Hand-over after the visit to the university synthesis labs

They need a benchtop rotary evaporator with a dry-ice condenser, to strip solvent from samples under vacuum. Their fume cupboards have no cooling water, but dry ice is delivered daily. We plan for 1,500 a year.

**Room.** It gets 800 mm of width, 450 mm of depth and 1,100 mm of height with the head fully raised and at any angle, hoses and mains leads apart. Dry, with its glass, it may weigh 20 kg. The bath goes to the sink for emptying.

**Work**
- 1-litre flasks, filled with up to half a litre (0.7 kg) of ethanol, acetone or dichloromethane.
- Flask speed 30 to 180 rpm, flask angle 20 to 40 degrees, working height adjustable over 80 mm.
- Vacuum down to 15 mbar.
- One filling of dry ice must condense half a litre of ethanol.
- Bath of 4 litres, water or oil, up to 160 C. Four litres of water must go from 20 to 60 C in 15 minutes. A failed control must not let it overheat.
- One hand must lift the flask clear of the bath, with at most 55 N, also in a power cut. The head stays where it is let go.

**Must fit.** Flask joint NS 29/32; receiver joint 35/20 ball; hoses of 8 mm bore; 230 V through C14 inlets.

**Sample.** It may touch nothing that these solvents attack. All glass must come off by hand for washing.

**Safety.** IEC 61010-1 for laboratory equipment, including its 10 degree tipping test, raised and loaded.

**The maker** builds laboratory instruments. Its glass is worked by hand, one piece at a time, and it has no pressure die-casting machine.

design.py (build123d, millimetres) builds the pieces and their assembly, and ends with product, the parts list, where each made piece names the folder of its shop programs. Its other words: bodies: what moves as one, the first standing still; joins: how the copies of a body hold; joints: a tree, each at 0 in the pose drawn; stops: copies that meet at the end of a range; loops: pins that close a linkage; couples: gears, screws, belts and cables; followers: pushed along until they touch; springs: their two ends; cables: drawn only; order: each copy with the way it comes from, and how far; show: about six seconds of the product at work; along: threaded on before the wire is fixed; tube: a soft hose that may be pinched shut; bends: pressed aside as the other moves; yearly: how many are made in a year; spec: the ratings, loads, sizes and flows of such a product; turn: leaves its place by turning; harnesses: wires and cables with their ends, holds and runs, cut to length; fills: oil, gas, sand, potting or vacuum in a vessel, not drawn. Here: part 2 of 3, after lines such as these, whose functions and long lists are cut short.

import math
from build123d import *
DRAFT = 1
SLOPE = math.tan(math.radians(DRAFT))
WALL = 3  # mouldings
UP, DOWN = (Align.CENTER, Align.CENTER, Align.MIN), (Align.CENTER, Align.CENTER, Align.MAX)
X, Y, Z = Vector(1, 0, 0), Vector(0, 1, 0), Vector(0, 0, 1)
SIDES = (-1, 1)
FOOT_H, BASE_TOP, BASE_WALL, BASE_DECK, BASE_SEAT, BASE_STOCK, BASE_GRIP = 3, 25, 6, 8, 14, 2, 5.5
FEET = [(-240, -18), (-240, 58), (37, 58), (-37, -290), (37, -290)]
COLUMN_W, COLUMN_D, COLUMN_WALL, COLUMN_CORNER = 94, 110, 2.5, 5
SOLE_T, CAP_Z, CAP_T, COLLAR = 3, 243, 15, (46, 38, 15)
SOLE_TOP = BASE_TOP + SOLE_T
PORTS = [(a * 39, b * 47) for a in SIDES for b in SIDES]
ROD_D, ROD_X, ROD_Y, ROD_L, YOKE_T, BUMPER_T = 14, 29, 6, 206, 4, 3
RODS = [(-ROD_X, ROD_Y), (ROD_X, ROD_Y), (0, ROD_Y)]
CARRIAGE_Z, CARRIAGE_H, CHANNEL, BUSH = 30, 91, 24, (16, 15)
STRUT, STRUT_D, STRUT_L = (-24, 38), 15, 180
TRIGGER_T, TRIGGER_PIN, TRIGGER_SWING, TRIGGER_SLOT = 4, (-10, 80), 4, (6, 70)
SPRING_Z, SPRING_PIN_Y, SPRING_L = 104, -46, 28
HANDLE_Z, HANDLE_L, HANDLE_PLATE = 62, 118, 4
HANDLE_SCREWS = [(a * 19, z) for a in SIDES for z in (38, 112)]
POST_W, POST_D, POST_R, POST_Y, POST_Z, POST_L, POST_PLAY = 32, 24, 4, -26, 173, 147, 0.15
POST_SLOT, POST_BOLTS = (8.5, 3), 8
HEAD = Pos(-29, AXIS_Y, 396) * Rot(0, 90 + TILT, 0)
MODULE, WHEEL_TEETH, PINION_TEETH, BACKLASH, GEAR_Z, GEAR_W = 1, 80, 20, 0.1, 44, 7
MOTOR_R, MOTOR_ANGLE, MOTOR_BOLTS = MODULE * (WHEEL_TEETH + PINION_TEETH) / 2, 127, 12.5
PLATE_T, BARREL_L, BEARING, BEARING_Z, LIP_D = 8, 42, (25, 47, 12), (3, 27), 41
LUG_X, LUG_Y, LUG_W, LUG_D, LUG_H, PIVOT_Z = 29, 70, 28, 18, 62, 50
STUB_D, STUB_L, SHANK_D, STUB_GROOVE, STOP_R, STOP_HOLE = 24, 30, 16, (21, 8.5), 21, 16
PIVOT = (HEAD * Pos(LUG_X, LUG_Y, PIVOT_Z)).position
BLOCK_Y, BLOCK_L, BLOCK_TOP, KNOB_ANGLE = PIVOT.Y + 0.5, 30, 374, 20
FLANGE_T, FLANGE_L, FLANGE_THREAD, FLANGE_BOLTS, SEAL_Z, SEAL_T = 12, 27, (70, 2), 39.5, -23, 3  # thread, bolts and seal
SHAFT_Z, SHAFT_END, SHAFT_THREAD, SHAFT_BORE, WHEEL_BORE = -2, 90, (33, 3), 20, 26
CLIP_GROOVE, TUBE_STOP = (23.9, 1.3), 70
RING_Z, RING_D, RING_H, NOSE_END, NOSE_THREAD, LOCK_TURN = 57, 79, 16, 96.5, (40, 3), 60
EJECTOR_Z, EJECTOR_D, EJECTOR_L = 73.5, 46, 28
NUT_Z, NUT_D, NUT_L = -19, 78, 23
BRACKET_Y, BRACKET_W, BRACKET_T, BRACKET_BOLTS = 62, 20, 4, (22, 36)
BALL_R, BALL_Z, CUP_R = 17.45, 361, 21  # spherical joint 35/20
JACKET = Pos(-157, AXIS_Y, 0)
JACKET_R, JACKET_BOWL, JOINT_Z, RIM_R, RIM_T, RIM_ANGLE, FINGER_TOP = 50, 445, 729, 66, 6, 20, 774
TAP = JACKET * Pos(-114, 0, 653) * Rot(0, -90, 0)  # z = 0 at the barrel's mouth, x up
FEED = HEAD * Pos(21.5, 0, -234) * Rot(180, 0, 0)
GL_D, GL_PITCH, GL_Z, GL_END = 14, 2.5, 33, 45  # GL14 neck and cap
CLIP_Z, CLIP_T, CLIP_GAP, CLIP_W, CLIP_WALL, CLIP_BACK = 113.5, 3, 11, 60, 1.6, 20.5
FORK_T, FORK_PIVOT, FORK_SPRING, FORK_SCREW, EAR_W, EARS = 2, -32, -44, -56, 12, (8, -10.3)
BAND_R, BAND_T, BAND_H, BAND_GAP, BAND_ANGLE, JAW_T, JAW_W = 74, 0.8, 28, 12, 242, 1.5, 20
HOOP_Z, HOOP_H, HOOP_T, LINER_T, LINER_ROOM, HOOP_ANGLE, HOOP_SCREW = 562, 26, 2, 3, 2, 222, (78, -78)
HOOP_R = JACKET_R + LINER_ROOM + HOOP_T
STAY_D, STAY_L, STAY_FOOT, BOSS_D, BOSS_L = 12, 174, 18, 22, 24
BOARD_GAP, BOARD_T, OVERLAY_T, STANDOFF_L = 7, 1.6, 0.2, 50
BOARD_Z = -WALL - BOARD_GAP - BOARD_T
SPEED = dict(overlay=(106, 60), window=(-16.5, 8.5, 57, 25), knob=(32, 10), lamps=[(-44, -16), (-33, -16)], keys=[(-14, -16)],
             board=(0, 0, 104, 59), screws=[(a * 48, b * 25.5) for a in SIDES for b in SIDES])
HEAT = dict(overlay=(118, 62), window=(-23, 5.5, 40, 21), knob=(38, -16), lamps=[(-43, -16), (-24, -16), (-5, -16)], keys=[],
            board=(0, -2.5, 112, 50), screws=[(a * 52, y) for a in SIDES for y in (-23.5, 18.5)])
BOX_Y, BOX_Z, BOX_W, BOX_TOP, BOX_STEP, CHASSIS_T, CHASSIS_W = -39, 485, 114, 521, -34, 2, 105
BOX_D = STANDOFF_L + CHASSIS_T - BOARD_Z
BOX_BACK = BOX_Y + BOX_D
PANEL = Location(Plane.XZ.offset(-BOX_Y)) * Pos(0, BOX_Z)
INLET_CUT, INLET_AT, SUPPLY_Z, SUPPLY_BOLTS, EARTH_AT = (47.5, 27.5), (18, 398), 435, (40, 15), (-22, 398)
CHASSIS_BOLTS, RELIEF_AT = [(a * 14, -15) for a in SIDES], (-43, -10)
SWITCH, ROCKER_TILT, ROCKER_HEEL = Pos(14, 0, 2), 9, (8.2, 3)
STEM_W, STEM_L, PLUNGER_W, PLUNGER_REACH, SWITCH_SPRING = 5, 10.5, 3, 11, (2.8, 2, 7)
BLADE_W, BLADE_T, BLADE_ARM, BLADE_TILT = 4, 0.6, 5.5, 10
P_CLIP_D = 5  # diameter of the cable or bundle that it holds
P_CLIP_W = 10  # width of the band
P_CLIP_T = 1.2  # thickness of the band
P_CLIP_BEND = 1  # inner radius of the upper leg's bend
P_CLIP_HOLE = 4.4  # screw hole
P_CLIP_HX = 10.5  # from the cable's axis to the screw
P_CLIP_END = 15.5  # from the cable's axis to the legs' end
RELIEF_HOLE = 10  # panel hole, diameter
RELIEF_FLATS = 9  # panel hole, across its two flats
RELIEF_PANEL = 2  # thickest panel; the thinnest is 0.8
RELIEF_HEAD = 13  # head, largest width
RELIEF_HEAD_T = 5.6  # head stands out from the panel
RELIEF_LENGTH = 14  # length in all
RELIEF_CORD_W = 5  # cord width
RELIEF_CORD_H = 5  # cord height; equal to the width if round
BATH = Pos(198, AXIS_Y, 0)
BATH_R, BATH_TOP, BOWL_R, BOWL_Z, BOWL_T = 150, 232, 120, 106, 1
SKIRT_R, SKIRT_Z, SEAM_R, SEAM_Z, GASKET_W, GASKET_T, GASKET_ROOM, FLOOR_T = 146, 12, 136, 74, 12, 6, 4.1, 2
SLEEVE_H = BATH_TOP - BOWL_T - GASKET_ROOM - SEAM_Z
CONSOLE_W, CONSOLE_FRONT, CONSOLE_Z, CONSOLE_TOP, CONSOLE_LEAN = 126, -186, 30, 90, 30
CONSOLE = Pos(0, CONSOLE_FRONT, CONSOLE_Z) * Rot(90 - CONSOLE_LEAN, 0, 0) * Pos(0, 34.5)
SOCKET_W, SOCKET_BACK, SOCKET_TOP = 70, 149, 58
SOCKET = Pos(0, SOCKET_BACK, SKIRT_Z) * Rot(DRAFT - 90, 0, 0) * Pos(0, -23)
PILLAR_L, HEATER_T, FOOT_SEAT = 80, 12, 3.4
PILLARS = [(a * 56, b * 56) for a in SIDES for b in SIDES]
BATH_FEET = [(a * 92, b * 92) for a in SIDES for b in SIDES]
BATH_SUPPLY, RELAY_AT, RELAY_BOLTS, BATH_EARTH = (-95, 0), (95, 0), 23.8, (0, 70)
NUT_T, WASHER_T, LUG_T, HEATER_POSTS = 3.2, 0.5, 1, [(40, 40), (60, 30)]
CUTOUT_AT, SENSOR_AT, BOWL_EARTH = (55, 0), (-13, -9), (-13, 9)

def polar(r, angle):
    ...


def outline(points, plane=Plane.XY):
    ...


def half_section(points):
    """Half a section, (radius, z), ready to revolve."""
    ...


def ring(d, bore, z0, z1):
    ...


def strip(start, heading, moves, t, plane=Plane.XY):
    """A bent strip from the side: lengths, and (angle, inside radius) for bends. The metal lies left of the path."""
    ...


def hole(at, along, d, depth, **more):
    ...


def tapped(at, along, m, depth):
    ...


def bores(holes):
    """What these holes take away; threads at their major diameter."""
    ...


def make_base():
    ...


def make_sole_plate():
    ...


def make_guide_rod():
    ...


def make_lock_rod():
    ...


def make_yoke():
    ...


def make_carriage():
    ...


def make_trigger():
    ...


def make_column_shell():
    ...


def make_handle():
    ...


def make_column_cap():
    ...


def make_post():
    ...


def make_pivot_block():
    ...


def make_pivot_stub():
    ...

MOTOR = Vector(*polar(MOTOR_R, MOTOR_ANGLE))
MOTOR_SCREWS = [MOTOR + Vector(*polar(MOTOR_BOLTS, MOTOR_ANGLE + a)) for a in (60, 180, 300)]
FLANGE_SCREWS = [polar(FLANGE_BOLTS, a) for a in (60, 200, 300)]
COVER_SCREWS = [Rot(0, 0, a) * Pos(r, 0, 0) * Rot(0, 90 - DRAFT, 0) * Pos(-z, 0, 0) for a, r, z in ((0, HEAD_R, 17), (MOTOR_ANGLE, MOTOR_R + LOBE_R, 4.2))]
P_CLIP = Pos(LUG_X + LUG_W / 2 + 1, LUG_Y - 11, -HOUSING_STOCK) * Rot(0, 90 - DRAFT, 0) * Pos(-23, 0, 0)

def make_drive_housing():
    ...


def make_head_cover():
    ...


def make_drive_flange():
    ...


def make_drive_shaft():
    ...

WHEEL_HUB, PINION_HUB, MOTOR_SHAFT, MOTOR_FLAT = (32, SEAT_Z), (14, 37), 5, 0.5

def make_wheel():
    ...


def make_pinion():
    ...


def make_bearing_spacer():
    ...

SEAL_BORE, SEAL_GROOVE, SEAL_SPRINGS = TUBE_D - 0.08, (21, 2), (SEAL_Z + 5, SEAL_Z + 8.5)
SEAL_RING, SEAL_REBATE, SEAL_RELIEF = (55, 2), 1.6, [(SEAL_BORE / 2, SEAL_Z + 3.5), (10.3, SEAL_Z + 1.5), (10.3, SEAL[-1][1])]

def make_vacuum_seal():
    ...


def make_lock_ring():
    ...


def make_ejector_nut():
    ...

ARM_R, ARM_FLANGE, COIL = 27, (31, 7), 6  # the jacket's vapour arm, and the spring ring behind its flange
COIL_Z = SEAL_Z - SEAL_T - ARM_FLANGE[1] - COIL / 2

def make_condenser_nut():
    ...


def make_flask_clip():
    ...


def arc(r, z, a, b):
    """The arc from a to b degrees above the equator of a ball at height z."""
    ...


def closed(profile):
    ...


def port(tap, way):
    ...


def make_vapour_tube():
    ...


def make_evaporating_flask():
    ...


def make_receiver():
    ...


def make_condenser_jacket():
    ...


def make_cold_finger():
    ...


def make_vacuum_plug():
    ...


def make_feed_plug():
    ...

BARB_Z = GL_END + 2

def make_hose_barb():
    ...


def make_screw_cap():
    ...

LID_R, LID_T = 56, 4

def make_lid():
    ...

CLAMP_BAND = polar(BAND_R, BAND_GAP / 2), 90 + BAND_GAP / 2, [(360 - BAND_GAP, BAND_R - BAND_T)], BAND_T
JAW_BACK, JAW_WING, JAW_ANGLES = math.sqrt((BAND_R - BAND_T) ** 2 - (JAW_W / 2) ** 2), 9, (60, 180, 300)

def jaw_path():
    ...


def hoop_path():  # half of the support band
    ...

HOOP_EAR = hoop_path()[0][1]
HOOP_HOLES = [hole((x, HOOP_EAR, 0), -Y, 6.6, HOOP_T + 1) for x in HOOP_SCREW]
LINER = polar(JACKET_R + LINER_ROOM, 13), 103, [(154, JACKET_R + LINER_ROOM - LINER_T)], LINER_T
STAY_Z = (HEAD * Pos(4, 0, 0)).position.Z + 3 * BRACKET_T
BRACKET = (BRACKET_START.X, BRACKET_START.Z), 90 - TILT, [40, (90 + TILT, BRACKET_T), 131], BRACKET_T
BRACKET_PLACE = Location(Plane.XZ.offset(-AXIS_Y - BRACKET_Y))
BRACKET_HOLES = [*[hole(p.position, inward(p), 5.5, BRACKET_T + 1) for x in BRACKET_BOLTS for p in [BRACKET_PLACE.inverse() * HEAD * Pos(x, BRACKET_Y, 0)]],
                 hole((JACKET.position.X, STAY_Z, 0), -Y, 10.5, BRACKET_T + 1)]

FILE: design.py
def make_strip(path, width, holes=()):
    with BuildPart() as bent:
        extrude(strip(*path), width / 2, both=True)
        if holes:
            add(bores(holes), mode=Mode.SUBTRACT)
    return bent.part


def make_clamp_band():
    return make_strip(CLAMP_BAND, BAND_H)


def make_clamp_jaw():
    return make_strip(jaw_path(), JAW_W)


def make_support_band():
    return make_strip(hoop_path(), HOOP_H, HOOP_HOLES)


def make_band_liner():
    return make_strip(LINER, HOOP_H)


def make_support_bracket():
    return make_strip(BRACKET, BRACKET_W, BRACKET_HOLES)


STAY = [(4, -STAY_FOOT), (5, 1 - STAY_FOOT), (5, 0), (STAY_D / 2, 0), (STAY_D / 2, STAY_L - 1), (STAY_D / 2 - 1, STAY_L)]


def make_support_rod():
    with BuildPart() as rod:
        revolve(closed(STAY))
    return rod.part


BOSS_HOLES = [hole((BOSS_D / 2, 0, BRACKET_Y - HOOP_R), -X, STAY_D + 0.2, BOSS_D + 1), tapped((0, 0, BOSS_L), -Z, 6, 12)]


def make_band_boss():
    with BuildPart() as boss:
        Cylinder(BOSS_D / 2, BOSS_L, align=UP)
        add(bores(BOSS_HOLES), mode=Mode.SUBTRACT)
    return boss.part


FORK_SLOT = 13.5
FORK_Z = BALL_Z - math.sqrt(CUP_R ** 2 - FORK_SLOT ** 2)
FORK_GAP = BALL_Z + math.sqrt(BALL_R ** 2 - FORK_SLOT ** 2) - FORK_Z
EAR_RISE = FORK_GAP / 2 + EAR_W / 2 - FORK_T
FORK_HOLE = 4.2


def fork_plan():
    """The flat of a fork, out to where its two ears start to bend."""
    a, b = EARS[0] - FORK_T, EARS[1] + FORK_T
    return outline([(-64, a, 2), (-64, b, 2), (FORK_PIVOT + 9, b, 2), (-10, -22, 12), (26, -20, 2), (26, -FORK_SLOT, 2), (0, -FORK_SLOT), (0, FORK_SLOT, -FORK_SLOT, 0),
                    (26, FORK_SLOT, 2), (26, 20, 2), (-10, 22, 12), (FORK_PIVOT + 9, a, 2)], Plane.XY.offset(-FORK_T))


def make_clamp_fork():
    ears = (EARS[1] - FORK_T, EAR_RISE + FORK_T), -90, [EAR_RISE, (90, FORK_T), EARS[0] - EARS[1] - 2 * FORK_T, (90, FORK_T), EAR_RISE], FORK_T
    with BuildPart() as fork:
        extrude(fork_plan(), FORK_T)
        extrude(strip(*ears, Plane.YZ.offset(FORK_PIVOT)), EAR_W / 2, both=True)
        add(bores([hole((FORK_SCREW, 0, 0), -Z, FORK_HOLE, 3), hole((FORK_PIVOT, 15, FORK_GAP / 2), -Y, 3.2, 30)]), mode=Mode.SUBTRACT)
    return fork.part


# Panels and control box

def panel_window(panel):
    x, y, w, h = panel["window"]
    return outline([(x + a * (w / 2 + 0.3), y + b * (h / 2 + 0.3), 1.8) for a, b in ((-1, -1), (1, -1), (1, 1), (-1, 1))])


def panel_holes(panel):
    return [hole((x, y, 0), -Z, d, WALL + 1, **more) for d, places, more in ((8, [panel["knob"]], {}), (18, panel["keys"], {}), (5.5, panel["lamps"], {}), (3.4, panel["screws"], {"countersink": 6.8})) for x, y in places]


def panel_openings(panel):
    with BuildPart() as openings:
        extrude(panel_window(panel), WALL + 1, both=True)
        add(bores(panel_holes(panel)))
    return openings.part


def make_overlay(panel):
    x, y, w, h = panel["window"]
    with BuildPart() as overlay:
        with BuildSketch():
            RectangleRounded(*panel["overlay"], 1.5)
            with Locations((x, y)):
                RectangleRounded(w - 1, h - 1, 0.5, mode=Mode.SUBTRACT)
            for d, places in (9, [panel["knob"]]), (5.4, panel["lamps"]):
                with Locations(*places):
                    Circle(d / 2, mode=Mode.SUBTRACT)
        extrude(amount=OVERLAY_T)
    return overlay.part


def make_board(panel):
    x, y, w, h = panel["board"]
    with BuildPart() as board:
        with BuildSketch():
            with Locations((x, y)):
                Rectangle(w, h)
            with Locations(*panel["screws"]):
                Circle(1.6, mode=Mode.SUBTRACT)
            with Locations(panel["knob"]), GridLocations(0, 11.2, 1, 2):
                Circle(1.3, mode=Mode.SUBTRACT)  # the encoder's lugs
        extrude(amount=BOARD_T)
    return board.part


def make_speed_overlay():
    return make_overlay(SPEED)


def make_bath_overlay():
    return make_overlay(HEAT)


def make_speed_board():
    return make_board(SPEED)


def make_bath_board():
    return make_board(HEAT)


KNOB_R, KNOB_H, KNOB_Z = 12, 12, 1.5


def make_control_knob():
    with BuildPart() as knob:
        revolve(half_section([(KNOB_R - 1.8, 0), (KNOB_R, 0), (KNOB_R - 0.6, KNOB_H, 1), (10, KNOB_H), (9.6, KNOB_H - 0.4), (0, KNOB_H - 0.4), (0, 3.5), (4.5, 3.5), (4.7, KNOB_H - 2), (KNOB_R - 2.3, KNOB_H - 2)]))
        with BuildSketch(Plane.XY.offset(3.5)):
            add(flat_shaft(6.1, 0))
            with Locations(polar(3.4, 210), polar(3.4, 330), (0, 1.9)):
                Circle(0.5, mode=Mode.SUBTRACT)  # crush ribs
        extrude(amount=KNOB_H - 5.5, mode=Mode.SUBTRACT)
    return knob.part


def flat_shaft(d, z):
    y = d / 4
    x = math.sqrt(d * d / 4 - y * y)
    return outline([(x, y), (-x, y), (x, y, 0, -d / 2)], Plane.XY.offset(z))


def box_body(inset, below=0):
    low, high = BLOCK_TOP - BOX_Z - below, BOX_TOP - BOX_Z - inset
    x = BOX_W / 2 - inset
    with BuildPart() as body:
        extrude(outline([(x, low), (x, high, 6 - inset), (-x, high, 6 - inset), (-x, low)], Plane.XY.offset(-BOX_D)), BOX_D - inset, taper=DRAFT)
        step = BOX_STEP + inset
        extrude(outline([(step + 0.3, 1), (step - 2, -3 - inset), (low - 1, -3 - inset), (low - 1, 1)], Plane.YZ), BOX_W, both=True, mode=Mode.SUBTRACT)
    return body.part


def make_control_cover():
    with BuildPart() as cover:
        add(box_body(0))
        fillet([e for e in cover.edges().group_by(Axis.Z)[-1] if e.center().Y > BOX_STEP + 1], 1.5)
        add(box_body(WALL, 5), mode=Mode.SUBTRACT)
        add(panel_openings(SPEED), mode=Mode.SUBTRACT)
    return cover.part


CHASSIS_FRONT = BOX_Y + 6.5
CHASSIS = (CHASSIS_FRONT, BLOCK_TOP), 0, [BOX_BACK - CHASSIS_FRONT - 2 * CHASSIS_T, (90, CHASSIS_T), BOX_TOP - WALL - 1.5 - BLOCK_TOP - 2 * CHASSIS_T], CHASSIS_T
VENTS = [(x, z) for x in range(-32, 33, 8) for z in (496, 504)]
CHASSIS_SCREWS = [(x, BOX_Z + y) for x, y in SPEED["screws"]] + [(a * SUPPLY_BOLTS[0], SUPPLY_Z + a * SUPPLY_BOLTS[1]) for a in SIDES]
CHASSIS_HOLES = [*[hole((x, y, BLOCK_TOP), Z, 4.5, 3) for x, y in CHASSIS_BOLTS],
                 *[hole((x, BOX_BACK, z), -Y, d, 3) for d, places in ((3.4, CHASSIS_SCREWS), (4.5, [EARTH_AT]), (4, VENTS)) for x, z in places]]


def relief_hole():
    with BuildSketch() as opening:
        Circle(RELIEF_HOLE / 2)
        Rectangle(RELIEF_HOLE + 1, RELIEF_FLATS, mode=Mode.INTERSECT)
    return opening.sketch


def make_control_chassis():
    with BuildPart() as chassis:
        extrude(strip(*CHASSIS, Plane.YZ), CHASSIS_W / 2, both=True)
        add(bores(CHASSIS_HOLES), mode=Mode.SUBTRACT)
        extrude(Pos(*RELIEF_AT, BLOCK_TOP) * relief_hole(), CHASSIS_T, mode=Mode.SUBTRACT)
        with Locations((INLET_AT[0], BOX_BACK, INLET_AT[1])):
            Box(INLET_CUT[0], 6, INLET_CUT[1], mode=Mode.SUBTRACT)
    return chassis.part


# Bath

def bowl_side(t):
    """The bowl's profile, t above its underside."""
    top = BATH_TOP - BOWL_T + t
    return [(0, BOWL_Z + t), (BOWL_R - t, BOWL_Z + t, 24 - t), (BOWL_R - t, top, 7 + t), (BATH_R - 6.5 + 0.5 * t, top, 7 + t), (BATH_R, BATH_TOP - 10 + 1.7 * t)]


def make_bowl():
    with BuildPart() as bowl:
        revolve(half_section(bowl_side(0) + bowl_side(BOWL_T)[::-1]))
    return bowl.part


SLEEVE_R = SEAM_R + SLEEVE_H * SLOPE


def make_bath_jacket():
    with BuildPart() as sleeve:
        revolve(half_section([(SLEEVE_R, 0), (SEAM_R, SLEEVE_H), (SEAM_R - WALL, SLEEVE_H), (SLEEVE_R - WALL, 0)]))
    return sleeve.part


def skirt_body(inset):
    rise, lean = CONSOLE_TOP - CONSOLE_Z, math.radians(CONSOLE_LEAN)
    front, knee = CONSOLE_FRONT + inset, inset * math.tan(lean / 2)
    with BuildPart() as body:
        with BuildSketch(Plane.XY.offset(SKIRT_Z)):
            Rectangle(CONSOLE_W - 2 * inset, -2 * CONSOLE_FRONT + 10)
        extrude(amount=CONSOLE_TOP, taper=DRAFT)
        extrude(outline([(front - 0.4, SKIRT_Z), (front, CONSOLE_Z - knee), (front + (rise - inset + knee) * math.tan(lean), CONSOLE_TOP - inset), (-100, CONSOLE_TOP - inset), (-100, SKIRT_Z)], Plane.YZ),
                CONSOLE_W, both=True, mode=Mode.INTERSECT)
        if not inset:
            fillet([e for e in body.edges() if e.center().Z > SKIRT_Z + 1 and e.center().Y < -101], 2.5)
        revolve(closed([(SEAM_R + 0.3 + inset, SEAM_Z - inset), (SEAM_R + 0.9 + inset, CONSOLE_TOP + 10)]), mode=Mode.SUBTRACT)
        revolve(closed([(SKIRT_R - inset, SKIRT_Z), (SKIRT_R - 0.5 - inset, 24, 30), (SEAM_R + 0.8 - 0.8 * inset, SEAM_Z - inset)]))
        with BuildSketch(Plane.XY.offset(SKIRT_Z)):
            with Locations((0, SOCKET_BACK - 25 - inset * 2 / 3)):
                RectangleRounded(SOCKET_W - 2 * inset, 50, 5 - inset)
        extrude(amount=SOCKET_TOP - SKIRT_Z - inset, taper=DRAFT)
    return body.part


def floor_plan(inset):
    with BuildSketch() as plan:
        Circle(SKIRT_R - inset)
        Rectangle(CONSOLE_W - 2 * inset, -CONSOLE_FRONT - inset, align=(Align.CENTER, Align.MAX))
    return plan.sketch


def inlet_opening(depth):
    return SOCKET * Pos(-INLET_CUT[0] / 2, -INLET_CUT[1] / 2, -2.5) * Solid.make_box(*INLET_CUT, 2.5 + depth)


def bath_moulding():
    rebate, spigot = Pos(0, 0, SKIRT_Z) * floor_plan(1.2), SEAM_R - WALL - 0.3
    with BuildPart() as base:
        add(skirt_body(0))
        add(skirt_body(WALL), mode=Mode.SUBTRACT)
        revolve(half_section([(spigot, SEAM_Z - 1), (spigot - 0.2, SEAM_Z + 5), (spigot - 3, SEAM_Z + 5), (spigot - 3, SEAM_Z - 1)]))
        revolve(closed([(spigot - 2.4, SEAM_Z - 4), (spigot - 2.7, SEAM_Z + 6)]), mode=Mode.SUBTRACT)
        extrude(rebate, FLOOR_T, mode=Mode.SUBTRACT)
        add(inlet_opening(1), mode=Mode.SUBTRACT)
    return base.part


def make_bath_base():
    with BuildPart() as base:
        add(bath_moulding())
        add(CONSOLE * panel_openings(HEAT), mode=Mode.SUBTRACT)
    return base.part


BATH_SUPPLY_SCREWS = [(BATH_SUPPLY[0] - a * SUPPLY_BOLTS[1], BATH_SUPPLY[1] + a * SUPPLY_BOLTS[0]) for a in SIDES]
RELAY_SCREWS = [(RELAY_AT[0], RELAY_AT[1] + a * RELAY_BOLTS) for a in SIDES]


def floor_blank():
    with BuildSketch() as blank:
        add(floor_plan(1.7))
        with Locations((0, SOCKET_BACK - 15)):
            Rectangle(SOCKET_W - 2 * WALL - 4, 25)
        for d, places in (5.5, PILLARS + BATH_FEET), (4.5, [BATH_EARTH, *RELAY_SCREWS]), (3.4, BATH_SUPPLY_SCREWS):
            with Locations(*places):
                Circle(d / 2, mode=Mode.SUBTRACT)
        with GridLocations(0, 12, 1, 7):  # vents
            SlotOverall(70, 3, mode=Mode.SUBTRACT)
    return blank.sketch


def make_floor_plate():
    with BuildPart() as plate:
        extrude(floor_blank(), FLOOR_T)
    return plate.part


# Bought parts

def make_sleeve(d, bore, length):
    with BuildPart() as sleeve:
        revolve(ring(d, bore, 0, length))
    return sleeve.part


def make_round(profile):
    with BuildPart() as turned:
        revolve(closed(profile))
    return turned.part


def make_o_ring(bore, cord):
    with BuildPart() as o_ring:
        Torus((bore + cord) / 2, cord / 2)
    return o_ring.part


def make_garter(bore, coil):
    with BuildPart() as garter:
        with BuildSketch(Plane.XZ):
            with Locations(((bore + coil) / 2, 0)):
                Circle(coil / 2)
                Circle(0.39 * coil, mode=Mode.SUBTRACT)
        revolve(revolution_arc=358)
    return garter.part


def make_circlip():
    with BuildPart() as circlip:
        revolve(ring(30, CLIP_GROOVE[0], 0, 1.2), revolution_arc=345)
    return circlip.part


def make_hexagon(af, bore, length):
    with BuildPart() as nut:
        with BuildSketch():
            RegularPolygon(af / 2, 6, major_radius=False)
            Circle(bore / 2, mode=Mode.SUBTRACT)
        extrude(amount=length)
    return nut.part


def make_screw(standard, m, length):
    r = m / 2
    head = {4762: [(r, 0), (0.75 * m + 0.5, 0), (0.75 * m + 0.5, m)], 7380: [(r, 0), (0.95 * m, 0), (0.95 * m, 0.08 * m), (0.4 * m, 0.55 * m, 0.72 * m, 0.38 * m)],
            10642: [(r, -0.62 * m), (1.12 * m, 0)], 4026: [(r, 0)]}[standard]
    with BuildPart() as screw:
        revolve(closed([(r, -length), *head]))
        with BuildSketch(Plane.XY.offset(head[-1][1])):
            RegularPolygon(0.25 * m if standard == 4026 else 0.31 * m, 6, major_radius=False)
        extrude(amount=-0.4 * m, mode=Mode.SUBTRACT)
    return screw.part


def make_strut_tube():
    with BuildPart() as tube:
        revolve(half_section([(3.05, 0), (STRUT_D / 2, 0), (STRUT_D / 2, STRUT_L), (3, STRUT_L), (3, STRUT_L + 7), (0, STRUT_L + 7), (0, STRUT_L - 5), (3.05, STRUT_L - 5)]))
    return tube.part


def make_lobed_knob():
    with BuildPart() as knob:
        with BuildSketch(Plane.XY.offset(17)):
            add(outline([p for a in (0, 120, 240) for p in (polar(33, a - 8) + polar(16, a - 60), polar(33, a + 8) + polar(35, a))]))
        extrude(amount=9)
        revolve(closed([(42, 17), (35, 21), (14, 26)]), mode=Mode.INTERSECT)
        revolve(half_section([(4, 0), (13, 0), (14, 18), (11, 28, 3), (0, 28), (0, 12), (4, 12)]))
    return knob.part


def make_star_knob():
    with BuildPart() as knob:
        with BuildSketch(Plane.XY.offset(10)):
            Circle(16)
            with PolarLocations(18, 7):
                Circle(5, mode=Mode.SUBTRACT)
        extrude(amount=11)
        revolve(closed([(7, 10), (17, 10), (17, 17), (12, 21)]), mode=Mode.INTERSECT)
        revolve(closed([(3, -16), (3, 0), (6, 0), (7, 10)]))
    return knob.part


def make_lid_knob():
    with BuildPart() as knob:
        revolve(half_section([(2.5, 0), (9.5, 0), (9.5, 18), (16.5, 19, 3), (16.5, 27, 4), (0, 28), (0, 12), (2.5, 12)]))
    return knob.part


def make_motor_stator():
    with BuildPart() as stator:
        revolve(half_section([(0, 0), (20, 0), (20, 7), (6, 7), (6, 24), (2.6, 24), (2.6, 8), (0, 8)]))
        with PolarLocations(MOTOR_BOLTS, 3, 60):
            Cylinder(1.5, 6, align=UP, mode=Mode.SUBTRACT)
    return stator.part


def make_motor_rotor():
    with BuildPart() as rotor:
        revolve(half_section([(0, 8.05), (2.5, 8.05), (2.5, 24.05), (17, 24.05), (17, 9), (19, 9), (19, 27.5, 1), (2.5, 27.5), (2.5, 43), (0, 43)]))
        with Locations((MOTOR_SHAFT / 2, 0, 28)):
            Box(2 * MOTOR_FLAT, MOTOR_SHAFT, 15, align=UP, mode=Mode.SUBTRACT)
    return rotor.part


LATCH_PIN, LATCH_EYE, LATCH_KEEP = (7.5, -14), (4, -32), (4, 22)  # out from the band, and along it


def make_latch_base():
    with BuildPart() as base:
        extrude(outline([(-8, -22), (2.02, -22), (2.02, -17), (10.5, -17, 2), (10.5, -11, 2), (-8, -9)]), 7, both=True)
        with Locations((12, -15)):
            Box(20, 20, 5, mode=Mode.SUBTRACT)
        with Locations(LATCH_PIN):
            Cylinder(1.5, 23)
        with Locations((-BAND_R, 0)):
            Cylinder(BAND_R, BAND_H, mode=Mode.SUBTRACT)
    return base.part


def make_latch_keeper():
    with BuildPart() as keeper:
        extrude(outline([(-9, 14), (0, 14), (0, LATCH_KEEP[1] - 3), (9, LATCH_KEEP[1] - 3), (9, LATCH_KEEP[1]), (-9, LATCH_KEEP[1])]), 9, both=True)
        with Locations((9, 20)):
            Box(18, 20, 4.4, mode=Mode.SUBTRACT)
        with Locations((-BAND_R, 0)):
            Cylinder(BAND_R, BAND_H, mode=Mode.SUBTRACT)
    return keeper.part


def make_latch_lever():
    with BuildPart() as lever:
        extrude(outline([(11, -10, 3), (4, -10, 3), (0.5, -32), (0.5, -42), (-2, -73), (1.5, -73), (7.5, -36)]), 11, both=True)
        with BuildSketch(Plane.YZ.offset(-5)):
            with Locations((-22, 0)):
                SlotOverall(100, 22)
                SlotOverall(93, 14.5, mode=Mode.SUBTRACT)
        extrude(amount=20, mode=Mode.INTERSECT)
        with Locations(LATCH_PIN, LATCH_EYE):
            Cylinder(1.55, 30, mode=Mode.SUBTRACT)
    return lever.part


def make_latch_rod():
    with BuildPart() as rod:
        with Locations(LATCH_EYE):
            Cylinder(1.5, 23)
            Cylinder(3, 14)
        with BuildSketch(Plane.XZ.offset(-LATCH_EYE[1])):
            with Locations((LATCH_EYE[0], 0)):
                Circle(2)
        extrude(amount=-80)
        with BuildSketch(Plane.XZ.offset(-LATCH_KEEP[1])):
            with Locations((LATCH_KEEP[0], 0)):
                RegularPolygon(4.2, 6, rotation=30)
        extrude(amount=-4)
    return rod.part


def make_encoder_body():
    with BuildPart() as body:
        Box(12, 13.2, 6.5, align=UP)
        Cylinder(3.5, 13.5, align=UP)
        with Locations((0, 0, 4)):
            Cylinder(2.55, 10, align=UP, mode=Mode.SUBTRACT)
    return body.part


def make_encoder_shaft():
    with BuildPart() as shaft:
        revolve(closed([(2.5, 4.05), (2.5, 13.6), (2.9, 13.6), (2.9, 14)]))
        extrude(flat_shaft(6, 14), 7.5)
    return shaft.part


def make_key_switch():
    with BuildPart() as switch:
        Box(6, 6, 3.6, align=UP)
        with Locations((0, 0, 1.5)):
            Cylinder(1.8, 3, align=UP, mode=Mode.SUBTRACT)
    return switch.part


def make_display(panel):
    with BuildPart() as display:
        with BuildSketch():
            RectangleRounded(*panel["window"][2:], 1.5)
        extrude(amount=BOARD_GAP + WALL - 0.2)
    return display.part


BLADE_DEPTH = (PLUNGER_REACH * math.cos(math.radians(ROCKER_TILT + BLADE_TILT)) + PLUNGER_W / 2) / math.cos(math.radians(BLADE_TILT))


def blade_ridge(depth):
    y, drop = polar(BLADE_ARM, BLADE_TILT)
    return [(-y, -depth - drop), (0, -depth), (y, -depth - drop)]


def make_inlet():
    ledge, floor = Vector(*ROCKER_HEEL).rotate(Axis.Z, ROCKER_TILT).Y, blade_ridge(BLADE_DEPTH + BLADE_T)
    side = [(6.5, floor[-1][1]), (6.5, -ledge), (9.6, -ledge), (9.6, 2)]  # the rocker's heel stops on the ledge
    with BuildPart() as inlet:
        with BuildSketch():
            RectangleRounded(51.5, 31, 2)
        extrude(amount=3)
        Box(INLET_CUT[0] - 0.4, INLET_CUT[1] - 0.4, 24, align=DOWN)
        for a in SIDES:
            y = a * (INLET_CUT[1] / 2 - 0.3)
            extrude(outline([(y, -2.05), (y + a, -2.05), (y, -9)], Plane.YZ), 4, both=True)
        extrude(outline([(-22, -12.3), (-10, -12.3), (-5, -7.3), (-5, 7.3), (-10, 12.3), (-22, 12.3)], Plane.XY.offset(3)), -16.5, mode=Mode.SUBTRACT)
        with Locations((-15.5, -7, -14), (-15.5, 7, -14), (-11.5, 0, -14)):
            Box(4, 2, 15, align=UP)
        extrude(SWITCH * outline([*floor, *side, *[(-y, z) for y, z in side[::-1]]], Plane.YZ), 6.5, both=True, mode=Mode.SUBTRACT)
    return inlet.part


def make_rocker():
    y, depth = ROCKER_HEEL
    with BuildPart() as rocker:
        extrude(outline([(-8.8, 3.2), (0, 1.8), (8.8, 3.2), (y, -depth), (-y, -depth)], Plane.YZ), 6.45, both=True)
        Box(STEM_W, STEM_W, STEM_L, align=DOWN)
        Box(PLUNGER_W + 0.1, PLUNGER_W + 0.1, STEM_L, align=DOWN, mode=Mode.SUBTRACT)
    return rocker.part


def make_switch_plunger():
    r, top = PLUNGER_W / 2, -SWITCH_SPRING[2]
    with BuildPart() as plunger:
        extrude(outline([(-r, top), (r, top), (r, -PLUNGER_REACH), arc(r, -PLUNGER_REACH, 0, -180)], Plane.YZ), r, both=True)
    return plunger.part


def make_contact_blade():
    with BuildPart() as blade:
        extrude(outline(blade_ridge(BLADE_DEPTH) + blade_ridge(BLADE_DEPTH + BLADE_T)[::-1], Plane.YZ), BLADE_W / 2, both=True)
    return blade.part


def make_supply():
    with BuildPart() as supply:
        Box(91, 39.5, 4, align=UP)
        Box(62, 39.5, 28.5, align=UP)
        Box(78, 16, 16, align=UP)
        with Locations(*[(a * SUPPLY_BOLTS[0], a * SUPPLY_BOLTS[1], 4) for a in SIDES]):
            Hole(1.7)
    return supply.part


def make_relay():
    with BuildPart() as relay:
        Box(45, 60, 23, align=UP)
        for a in SIDES:
            with Locations((0, a * RELAY_BOLTS, 4)):
                Box(12, 13, 20, align=UP, mode=Mode.SUBTRACT)
                Hole(2.25)
    return relay.part


def make_heater():
    with BuildPart() as heater:
        revolve(ring(190, 64, 0, HEATER_T))
        with Locations(*HEATER_POSTS):
            Cylinder(4, 8, align=DOWN)
        add(bores([*[hole((x, y, 0), Z, 5.5, HEATER_T) for x, y in PILLARS], *[hole((x, y, HEATER_T), -Z, 7.5, 1.5) for x, y in PILLARS],
                   *[hole((CUTOUT_AT[0], CUTOUT_AT[1] + a * 12, 0), Z, 3, 8) for a in SIDES]]), mode=Mode.SUBTRACT)
    return heater.part


def make_cut_out():
    with BuildPart() as thermostat:
        with BuildSketch():
            SlotOverall(32, 8, rotation=90)
            with GridLocations(0, 24, 1, 2):
                Circle(1.7, mode=Mode.SUBTRACT)
        extrude(amount=1)
        Cylinder(8, 13, align=UP)
    return thermostat.part


def make_sensor():
    with BuildPart() as sensor:
        revolve(ring(9, 4.3, 0, 1))
        with Locations((10, 0)):
            Box(12, 5, 4, align=UP)
    return sensor.part


def make_cable_clip():
    with BuildPart() as clip:
        Box(8, 8, 7.5, align=UP)
        with Locations(Pos(0, 0, 4) * Rot(0, 90, 0)):
            Cylinder(2.25, 8, mode=Mode.SUBTRACT)
    return clip.part


def make_p_clip_band():
    r, b = P_CLIP_D / 2 + P_CLIP_T / 2, P_CLIP_BEND + P_CLIP_T / 2  # to the middle of the band: the loop, the upper leg's bend
    zl, zu = r + P_CLIP_T / 2, 1.5 * P_CLIP_T + 0.2
    fall = math.asin((zl - zu - b) / (r + b))
    xb = (r + b) * math.cos(fall)
    deg = math.degrees(fall)
    with BuildPart() as band:
        with BuildLine(Plane.XZ) as path:
            Line((P_CLIP_END, P_CLIP_T / 2), (0, P_CLIP_T / 2))
            CenterArc((0, zl), r, -90, -270 - deg)
            CenterArc((xb, zu + b), b, 180 - deg, 90 + deg)
            Line((xb, zu), (P_CLIP_END, zu))
        with BuildSketch(Plane(origin=(P_CLIP_END, 0, P_CLIP_T / 2), x_dir=(0, 1, 0), z_dir=(-1, 0, 0))):
            Rectangle(P_CLIP_W, P_CLIP_T)
        sweep(path=path.line)
        with Locations((P_CLIP_HX, 0)):
            Cylinder(P_CLIP_HOLE / 2, 10, mode=Mode.SUBTRACT)
        fillet(band.edges().filter_by(Axis.Z).group_by(Axis.X)[-1], 0.4 * P_CLIP_W)  # the legs' rounded ends
    return band.part


def make_relief_bushing():
    tail, corner = RELIEF_LENGTH - RELIEF_HEAD_T, min(RELIEF_CORD_W, RELIEF_CORD_H) / 2 - 0.01
    with BuildPart() as bushing:
        Cylinder(RELIEF_HOLE / 2 - 0.1, RELIEF_PANEL + 0.1, align=(Align.CENTER, Align.CENTER, Align.MAX))
        with Locations((0, 0, -tail)):
            Cone(RELIEF_HOLE / 2 - 0.9, RELIEF_HOLE / 2 + 0.5, tail - RELIEF_PANEL - 0.1, align=(Align.CENTER, Align.CENTER, Align.MIN))  # snaps behind the panel
        Box(2 * RELIEF_HOLE, RELIEF_FLATS - 0.2, 2 * RELIEF_LENGTH, mode=Mode.INTERSECT)
        with BuildSketch():
            Circle(RELIEF_HEAD / 2)
            Rectangle(RELIEF_HEAD, RELIEF_FLATS + 2.4, mode=Mode.INTERSECT)
        extrude(amount=RELIEF_HEAD_T)
        fillet(bushing.faces().sort_by(Axis.Z)[-1].edges(), 0.8)
        with BuildSketch(Plane.XY.offset(-tail)):
            RectangleRounded(RELIEF_CORD_W, RELIEF_CORD_H, corner)
        extrude(amount=RELIEF_LENGTH, mode=Mode.SUBTRACT)
        for y, z in ((0.5, -tail), (-0.5, -0.35 * tail), (0.5, 0.4 * RELIEF_HEAD_T)):
            with BuildSketch(Plane.XY.offset(z)):
                with Locations((0, y)):
                    RectangleRounded(RELIEF_CORD_W, RELIEF_CORD_H, corner)
            extrude(amount=0.4 * tail, mode=Mode.SUBTRACT)  # what stays between are the ridges that bend and grip the cord
        with Locations((0, 0, -tail)):
            Box(2 * RELIEF_HOLE, 0.3, tail, align=(Align.CENTER, Align.CENTER, Align.MIN), mode=Mode.SUBTRACT)  # split between the halves
        with Locations((0, 0, 0)):
            Box(RELIEF_HEAD, 0.3, RELIEF_HEAD_T, align=(Align.MAX, Align.CENTER, Align.MIN), mode=Mode.SUBTRACT)  # the other side of the head is the hinge
    return bushing.part


def make_bath_foot():
    with BuildPart() as foot:
        revolve(half_section([(2.65, 0), (12.5, 0), (10.5, -SKIRT_Z, 1.2), (5.5, -SKIRT_Z), (5.5, -FOOT_SEAT), (2.65, -FOOT_SEAT)]))
    return foot.part


# Places

FLIP, TO_BACK, TO_FRONT, TO_RIGHT = Rot(180, 0, 0), Rot(-90, 0, 0), Rot(90, 0, 0), Rot(0, 90, 0)  # where a piece's z points
HANDLE = Pos(0, -COLUMN_D / 2, HANDLE_Z) * TO_FRONT
BLOCK = Pos(PIVOT.X, BLOCK_Y, PIVOT.Z) * TO_FRONT
POST_KNOB = Pos(0, POST_Y + POST_D / 2 - POST_SLOT[1] + 80, CAP_Z + CAP_T / 2) * TO_BACK * Rot(0, 0, -60)
TILT_KNOB = Pos(PIVOT.X, POST_Y, PIVOT.Z) * Rot(0, 90 - KNOB_ANGLE, 0) * Pos(0, 0, STUB_GROOVE[0] / 2 + 60) * Rot(0, 0, 170)
MOTOR_PLACE = HEAD * Pos(MOTOR) * Rot(0, 0, MOTOR_ANGLE)
CABLE_CLIP = HEAD * Rot(0, 0, 42) * Pos(36, 0, PLATE_T) * Rot(0, 0, -45)
CABLE_CLAMP = HEAD * P_CLIP * Rot(0, 0, 180) * Pos(-P_CLIP_HX, 0, 0)
PINION = MOTOR_PLACE * Rot(0, 0, 180 / PINION_TEETH)
BAND = JACKET * Pos(0, 0, JOINT_Z) * Rot(0, 0, BAND_ANGLE)
LATCH = BAND * Pos(BAND_R, 0, 0)
HOOP = JACKET * Pos(0, 0, HOOP_Z) * Rot(0, 0, HOOP_ANGLE)
BAND_KNOBS = [HOOP * Pos(x, HOOP_EAR, 0) * TO_BACK for x in HOOP_SCREW]
BOSS = JACKET * Pos(0, HOOP_R, HOOP_Z) * TO_BACK * Rot(0, 0, 90)
FORK = JACKET * Pos(0, 0, FORK_Z)
NECKS = [port(TAP, way) for way in SIDES]
PANELS = [(PANEL, SPEED), (BATH * CONSOLE, HEAT)]
ENCODERS = [place * Pos(*panel["knob"], BOARD_Z + BOARD_T) for place, panel in PANELS]
KEY, KEY_TRAVEL = PANEL * Pos(*SPEED["keys"][0], BOARD_Z + BOARD_T), 0.25
PANEL_SCREWS = [place * Pos(x, y) for place, panel in PANELS for x, y in panel["screws"]]
INLETS = [Pos(INLET_AT[0], BOX_BACK, INLET_AT[1]) * TO_BACK, BATH * SOCKET]
ROCKERS = [place * SWITCH * Rot(-ROCKER_TILT, 0, 0) for place in INLETS]
BOX_WALL, FLOOR_TOP, HEATER_Z = BOX_BACK - CHASSIS_T, SKIRT_Z + FLOOR_T, BOWL_Z - HEATER_T
SUPPLIES = [Pos(0, BOX_WALL, SUPPLY_Z) * TO_FRONT, BATH * Pos(*BATH_SUPPLY, FLOOR_TOP) * Rot(0, 0, 90)]
SUPPLY_SCREWS = [place * Pos(a * SUPPLY_BOLTS[0], a * SUPPLY_BOLTS[1]) for place in SUPPLIES for a in SIDES]
EARTHS = [Pos(EARTH_AT[0], BOX_WALL, EARTH_AT[1]) * TO_FRONT, BATH * Pos(*BATH_EARTH, FLOOR_TOP)]
BOWL_STUDS = [BATH * Pos(x, y, BOWL_Z) * FLIP for x, y in (SENSOR_AT, BOWL_EARTH)]
CUTOUT = BATH * Pos(*CUTOUT_AT, HEATER_Z) * FLIP

if __name__ == "__main__":
    guide_rod, bush, bumper, pin, spacer = make_guide_rod(), make_sleeve(BUSH[0], ROD_D + 0.06, BUSH[1]), make_sleeve(22, ROD_D, BUMPER_T), make_round([(2.5, 0), (2.5, 50)]), make_sleeve(10, 5.2, 9.5)
    foot, bath_foot, knob, inlet, rocker, supply = make_round([(8, -FOOT_H), (8, 0)]), make_bath_foot(), make_lobed_knob(), make_inlet(), make_rocker(), make_supply()
    inner, outer, garter = make_sleeve(32, BEARING[0], BEARING[2]), make_sleeve(BEARING[1], 32.2, BEARING[2]), make_garter(*SEAL_GROOVE)
    hoop, star_knob, liner, band_spacer, lock_washer = make_support_band(), make_star_knob(), make_band_liner(), make_sleeve(12, 6.4, 2 * (HOOP_EAR - HOOP_T)), make_sleeve(8, 4.3, WASHER_T)
    jaw, fork, barb, screw_cap, neck_ring = make_clamp_jaw(), make_clamp_fork(), make_hose_barb(), make_screw_cap(), make_o_ring(9, 2.5)
    plunger, switch_spring, blade = make_switch_plunger(), make_sleeve(*SWITCH_SPRING), make_contact_blade()
    encoder, encoder_shaft, control_knob = make_encoder_body(), make_encoder_shaft(), make_control_knob()
    lamp, board_spacer, standoff = make_round([(2.9, 0), (2.9, 3), (2.5, 3), (2.5, 9), (0, 11.5, 1.77, 10.77)]), make_sleeve(6, 3.2, BOARD_GAP), make_hexagon(5.5, 3, STANDOFF_L)
    pillar, long_stud, short_stud = make_hexagon(8, 5, PILLAR_L), make_round([(3.25, 0), (3.25, 1), (2.5, 1), (2.5, 25)]), make_round([(2, 0), (2, 10)])
    nut3, nut4, nut6, washer = make_hexagon(5.5, 3, 2.4), make_hexagon(7, 4, NUT_T), make_hexagon(10, 6, 5.2), make_sleeve(12, 4.3, 1)
    cap_screw = {size: make_screw(4762, *size) for size in ((4, 16), (4, 20), (5, 16), (6, 30))}
    button = {size: make_screw(7380, *size) for size in ((3, 6), (3, 8), (3, 12), (4, 8), (4, 10), (4, 12), (5, 12), (6, 12))}
    lock_nut = {m: make_hexagon(af, m, h) for m, af, h in ((3, 5.5, 4), (4, 7, 5), (5, 8, 6.2))}
    sunk = {size: make_screw(10642, *size) for size in ((3, 12), (3, 16), (4, 16))}
    assembly = Compound(children=[
        Pos() * make_base(),  # Base-1
        *[Pos(x, y, FOOT_H) * foot for x, y in FEET],  # Foot
        Pos(0, 0, BASE_TOP) * make_sole_plate(),  # Sole plate-1
        *[Pos(x, y, SOLE_TOP) * guide_rod for x, y in RODS[:2]],  # Guide rod
        Pos(*RODS[2], SOLE_TOP) * make_lock_rod(),  # Lock rod-1
        *[Pos(x, y, BASE_SEAT) * FLIP * cap_screw[6, 30] for x, y in RODS],  # Rod screw
        *[Pos(x, y, SOLE_TOP + ROD_L - BUMPER_T) * bumper for x, y in RODS[:2]],  # Bumper
        Pos(0, ROD_Y, SOLE_TOP + ROD_L) * make_yoke(),  # Yoke-1
        *[Pos(x, y, SOLE_TOP + ROD_L + YOKE_T) * button[6, 12] for x, y in RODS],  # Yoke screw
        Pos(*STRUT, BASE_TOP) * make_round([(3, -7), (3, 178)]),  # Gas spring rod-1
        Pos(*STRUT, CAP_Z - STRUT_L) * make_strut_tube(),  # Gas spring tube-1
        Pos(*STRUT, BASE_TOP) * make_hexagon(10, 6, 3),  # Gas spring nut-1
        Pos(0, 0, CARRIAGE_Z) * make_carriage(),  # Carriage-1
        *[Pos(x, y, z) * bush for z in (CARRIAGE_Z, CARRIAGE_Z + CARRIAGE_H - BUSH[1]) for x, y in RODS[:2]],  # Bush
        Location(Plane.YZ.offset(-TRIGGER_T / 2)) * make_trigger(),  # Trigger-1
        *[Pos(-25, y, z) * TO_RIGHT * pin for y, z in (TRIGGER_PIN, (SPRING_PIN_Y, SPRING_Z))],  # Carriage pin
        *[Pos(a * (CHANNEL + TRIGGER_T) / 4 - 4.75, *TRIGGER_PIN) * TO_RIGHT * spacer for a in SIDES],  # Trigger spacer
        Pos(0, SPRING_PIN_Y + 2.5, SPRING_Z) * TO_BACK * make_sleeve(8, 6, SPRING_L),  # Trigger spring-1
        Pos(0, 0, SOLE_TOP) * make_column_shell(),  # Column shell-1
        HANDLE * make_handle(),  # Handle-1
        *[HANDLE * Pos(x, z - HANDLE_Z, HANDLE_PLATE) * sunk[4, 16] for x, z in HANDLE_SCREWS],  # Handle screw
        Pos(0, 0, CAP_Z) * make_column_cap(),  # Column cap-1
        *[Pos(x, y, CAP_Z + CAP_T - 3) * cap_screw[4, 20] for x, y in PORTS],  # Cap screw
        Pos(0, POST_Y, POST_Z) * make_post(),  # Post-1
        POST_KNOB * knob,  # Post knob-1
        POST_KNOB * make_round([(4, -80), (4, 12)]),  # Post knob stud-1
        BLOCK * make_pivot_block(),  # Pivot block-1
        *[Pos(a * POST_BOLTS, POST_Y, POST_Z + POST_L + 7) * cap_screw[5, 16] for a in SIDES],  # Block screw
        TILT_KNOB * knob,  # Tilt knob-1
        TILT_KNOB * make_round([(4, -60), (4, 12)]),  # Tilt knob stud-1
        HEAD * make_drive_housing(),  # Drive housing-1
        Pos(PIVOT) * TO_BACK * make_pivot_stub(),  # Pivot stub-1

        HEAD * Pos(LUG_X, LUG_Y - 11, PIVOT_Z - STOP_R) * TO_BACK * make_round([(2.5, 0), (2.5, 16)]),  # Stop pin-1
        *[HEAD * Pos(0, 0, z) * outer for z in BEARING_Z],  # Bearing outer ring
        *[HEAD * Pos(0, 0, z) * inner for z in BEARING_Z],  # Bearing inner ring
        HEAD * Pos(0, 0, BEARING_Z[0] + BEARING[2]) * make_bearing_spacer(),  # Bearing spacer-1
        HEAD * make_drive_shaft(),  # Drive shaft-1
        HEAD * Pos(0, 0, BEARING_Z[0] - 1.2) * make_circlip(),  # Circlip-1
        HEAD * Rot(0, 0, MOTOR_ANGLE) * make_wheel(),  # Wheel-1
        MOTOR_PLACE * Pos(0, 0, PLATE_T) * make_motor_stator(),  # Motor stator-1
        PINION * Pos(0, 0, PLATE_T) * make_motor_rotor(),  # Motor rotor-1
        *[HEAD * Pos(p + Z * 0.25) * FLIP * sunk[3, 12] for p in MOTOR_SCREWS],  # Motor screw
        CABLE_CLIP * make_cable_clip(),  # Cable clip-1
        CABLE_CLAMP * make_p_clip_band(),  # P-clip-1
        HEAD * P_CLIP * Pos(0, 0, 2 * P_CLIP_T + 0.2) * button[4, 10],  # P-clip screw-1
        PINION * make_pinion(),  # Pinion-1
        PINION * Pos(MOTOR_SHAFT / 2 - MOTOR_FLAT + 5, 0, PINION_HUB[1] + 3.5) * TO_RIGHT * make_screw(4026, 3, 5),  # Pinion screw-1
        HEAD * make_drive_flange(),  # Drive flange-1
        *[HEAD * Pos(x, y, 4.5 - FLANGE_T) * FLIP * cap_screw[4, 16] for x, y in FLANGE_SCREWS],  # Flange screw
        HEAD * make_head_cover(),  # Head cover-1
        HEAD * COVER_SCREWS[0] * washer,  # Cover washer-1
        *[HEAD * place * Pos(0, 0, z) * button[4, 10] for place, z in zip(COVER_SCREWS, (1, 0))],  # Cover screw
        HEAD * Pos(0, 0, TUBE_STOP + 0.62) * make_o_ring(SHAFT_BORE, 1.5),  # Cushion ring-1
        HEAD * Pos(0, 0, SHAFT_END + 1.3) * make_o_ring(22.6, 3),  # Grip ring-1
        HEAD * Pos(0, 0, RING_Z) * make_lock_ring(),  # Lock ring-1
        HEAD * Pos(0, 0, EJECTOR_Z) * make_ejector_nut(),  # Ejector nut-1
        HEAD * make_vapour_tube(),  # Vapour tube-1
        HEAD * make_evaporating_flask(),  # Evaporating flask-1
        HEAD * Pos(0, 0, CLIP_Z) * make_flask_clip(),  # Flask clip-1
        HEAD * make_vacuum_seal(),  # Vacuum seal-1
        *[HEAD * Pos(0, 0, z) * garter for z in SEAL_SPRINGS],  # Seal garter
        HEAD * Pos(0, 0, SEAL_Z - SEAL_T + SEAL_REBATE / 2) * make_o_ring(*SEAL_RING),  # Seal ring-1
        HEAD * Pos(0, 0, NUT_Z) * FLIP * make_condenser_nut(),  # Condenser nut-1
        HEAD * Pos(0, 0, COIL_Z) * make_garter(2 * ARM_R, COIL),  # Nut coil ring-1
        JACKET * make_condenser_jacket(),  # Condenser jacket-1
        JACKET * Pos(0, 0, JOINT_Z - 1.5) * make_o_ring(112, 4),  # Flange ring-1
        JACKET * make_cold_finger(),  # Cold finger-1
        JACKET * Pos(0, 0, FINGER_TOP) * make_lid(),  # Lid-1
        JACKET * Pos(0, 0, FINGER_TOP + LID_T) * make_lid_knob(),  # Lid knob-1
        JACKET * Pos(0, 0, FINGER_TOP) * FLIP * button[5, 12],  # Lid screw-1
        BAND * make_clamp_band(),  # Clamp band-1
        *[BAND * Rot(0, 0, a) * TO_FRONT * jaw for a in JAW_ANGLES],  # Clamp jaw
        LATCH * make_latch_base(),  # Latch base-1
        LATCH * make_latch_keeper(),  # Latch keeper-1
        LATCH * make_latch_lever(),  # Latch lever-1
        LATCH * make_latch_rod(),  # Latch rod-1
        TAP * make_vacuum_plug(),  # Vacuum plug-1
        FEED * Rot(0, 0, 180) * make_feed_plug(),  # Feed plug-1
        *[neck * Pos(0, 0, GL_END + 1) * neck_ring for neck in NECKS],  # Neck ring
        *[neck * Pos(0, 0, BARB_Z) * barb for neck in NECKS],  # Hose barb
        *[neck * Pos(0, 0, GL_Z) * screw_cap for neck in NECKS],  # Screw cap
        BRACKET_PLACE * make_support_bracket(),  # Support bracket-1
        *[HEAD * Pos(x, BRACKET_Y, -BRACKET_T) * FLIP * button[5, 12] for x in BRACKET_BOLTS],  # Bracket screw
        JACKET * Pos(0, BRACKET_Y, STAY_Z) * make_support_rod(),  # Support rod-1
        JACKET * Pos(0, BRACKET_Y, STAY_Z - BRACKET_T) * FLIP * make_hexagon(16, 10, 8.4),  # Rod nut-1
        *[place * hoop for place in (HOOP * FLIP, HOOP)],  # Support band
        *[place * liner for place in (HOOP * FLIP, HOOP)],  # Band liner
        BOSS * make_band_boss(),  # Band boss-1
        BOSS * Pos(0, 0, BOSS_L) * make_screw(4026, 6, 10),  # Boss screw-1
        *[place * star_knob for place in BAND_KNOBS],  # Band knob
        *[HOOP * Pos(x, HOOP_T - HOOP_EAR, 0) * TO_BACK * band_spacer for x in HOOP_SCREW],  # Band spacer
        *[HOOP * Pos(x, -HOOP_EAR, 0) * TO_FRONT * nut6 for x in HOOP_SCREW],  # Band nut
        JACKET * make_receiver(),  # Receiver-1
        *[place * fork for place in (FORK, FORK * Pos(0, 0, FORK_GAP) * FLIP)],  # Clamp fork
        FORK * Pos(FORK_PIVOT, -EARS[1] + FORK_T, FORK_GAP / 2) * TO_BACK * make_round([(2.6, 1.8), (2.6, 0), (1.5, 0), (1.5, 2 * (EARS[1] - FORK_T)), (2.6, 2 * (EARS[1] - FORK_T)), (2.6, 2 * (EARS[1] - FORK_T) - 1.8)]),  # Fork rivet-1
        FORK * Pos(FORK_SCREW, 0, -FORK_T) * FLIP * nut4,  # Fork nut-1
        FORK * Pos(FORK_SPRING, 0, 0) * make_sleeve(8, 6, FORK_GAP),  # Fork spring-1
        FORK * Pos(FORK_SCREW, 0, FORK_GAP) * make_round([(2, -34), (2, -4), (7, -4), (7, -1), (2.6, -1), (2.6, 0)]),  # Fork screw-1
        Pos() * make_control_chassis(),  # Control chassis-1
        *[Pos(x, y, BLOCK_TOP + CHASSIS_T) * button[4, 8] for x, y in CHASSIS_BOLTS],  # Chassis screw
        Pos(*RELIEF_AT, BLOCK_TOP) * FLIP * make_relief_bushing(),  # Strain relief-1
        PANEL * make_control_cover(),  # Control cover-1
        PANEL * make_speed_overlay(),  # Speed overlay-1
        PANEL * Pos(0, 0, BOARD_Z) * make_speed_board(),  # Speed board-1
        PANEL * Pos(*SPEED["window"][:2], BOARD_Z + BOARD_T) * make_display(SPEED),  # Speed display-1
        KEY * make_key_switch(),  # Interval key-1
        KEY * make_round([(1.75, 1.5 + KEY_TRAVEL), (1.75, 9.5)]),  # Key plunger-1
        *[place * Pos(0, 0, BOARD_Z - STANDOFF_L) * standoff for place in PANEL_SCREWS[:4]],  # Standoff
        *[place * Pos(0, 0, -BOX_D) * FLIP * button[3, 8] for place in PANEL_SCREWS[:4]],  # Back screw
        SUPPLIES[0] * supply,  # Motor supply-1
        *[place * sunk[3, 16] for place in PANEL_SCREWS],  # Panel screw
        *[place * Pos(0, 0, BOARD_Z + BOARD_T) * board_spacer for place in PANEL_SCREWS],  # Board spacer
        *[place * Pos(x, y, BOARD_Z + BOARD_T) * lamp for place, panel in PANELS for x, y in panel["lamps"]],  # Lamp
        *[place * encoder for place in ENCODERS],  # Encoder
        *[place * encoder_shaft for place in ENCODERS],  # Encoder shaft
        *[place * Pos(0, 0, WALL + BOARD_GAP + KNOB_Z) * control_knob for place in ENCODERS],  # Control knob
        *[place * inlet for place in INLETS],  # Mains inlet
        *[place * rocker for place in ROCKERS],  # Rocker
        *[place * FLIP * switch_spring for place in ROCKERS],  # Switch spring
        *[place * plunger for place in ROCKERS],  # Switch plunger
        *[place * SWITCH * blade for place in INLETS],  # Contact blade
        *[place * Pos(0, 0, -CHASSIS_T) * FLIP * button[3, 12] for place in SUPPLY_SCREWS],  # Supply screw
        *[place * Pos(0, 0, 4) * lock_nut[3] for place in SUPPLY_SCREWS],  # Supply nut
        *[place * Pos(0, 0, -CHASSIS_T) * FLIP * button[4, 12] for place in EARTHS],  # Earth screw
        *[place * Pos(0, 0, z) * nut4 for place, z in zip(EARTHS + BOWL_STUDS, (0, 0, *[LUG_T + WASHER_T] * 2))],  # Terminal nut
        *[place * Pos(0, 0, z) * lock_washer for place, z in zip(EARTHS + BOWL_STUDS, (NUT_T, NUT_T, LUG_T, LUG_T))],  # Lock washer
        *[place * Pos(0, 0, NUT_T + WASHER_T + LUG_T) * nut4 for place in EARTHS],  # Lug nut
        BATH * make_bowl(),  # Bowl-1
        *[BATH * Pos(x, y, BOWL_Z) * FLIP * long_stud for x, y in PILLARS],  # Heater stud
        *[place * short_stud for place in BOWL_STUDS],  # Terminal stud
        BATH * Pos(0, 0, HEATER_Z) * make_heater(),  # Heating plate-1
        *[BATH * Pos(x, y, FLOOR_TOP) * pillar for x, y in PILLARS],  # Pillar
        CUTOUT * make_cut_out(),  # Cut-out-1
        *[CUTOUT * Pos(0, a * 12, 1) * button[3, 6] for a in SIDES],  # Cut-out screw
        BOWL_STUDS[0] * make_sensor(),  # Sensor-1
        BATH * Pos(0, 0, BOWL_Z + 26) * make_sleeve(2 * BOWL_R + 20, 2 * BOWL_R, 88),  # Insulation-1
        BATH * Pos(0, 0, BATH_TOP - BOWL_T) * FLIP * make_sleeve(2 * SLEEVE_R + 2, 2 * (SLEEVE_R + 1 - GASKET_W), GASKET_T),  # Rim gasket-1
        BATH * Pos(0, 0, SEAM_Z + SLEEVE_H) * FLIP * make_bath_jacket(),  # Bath jacket-1
        BATH * make_bath_base(),  # Bath base-1
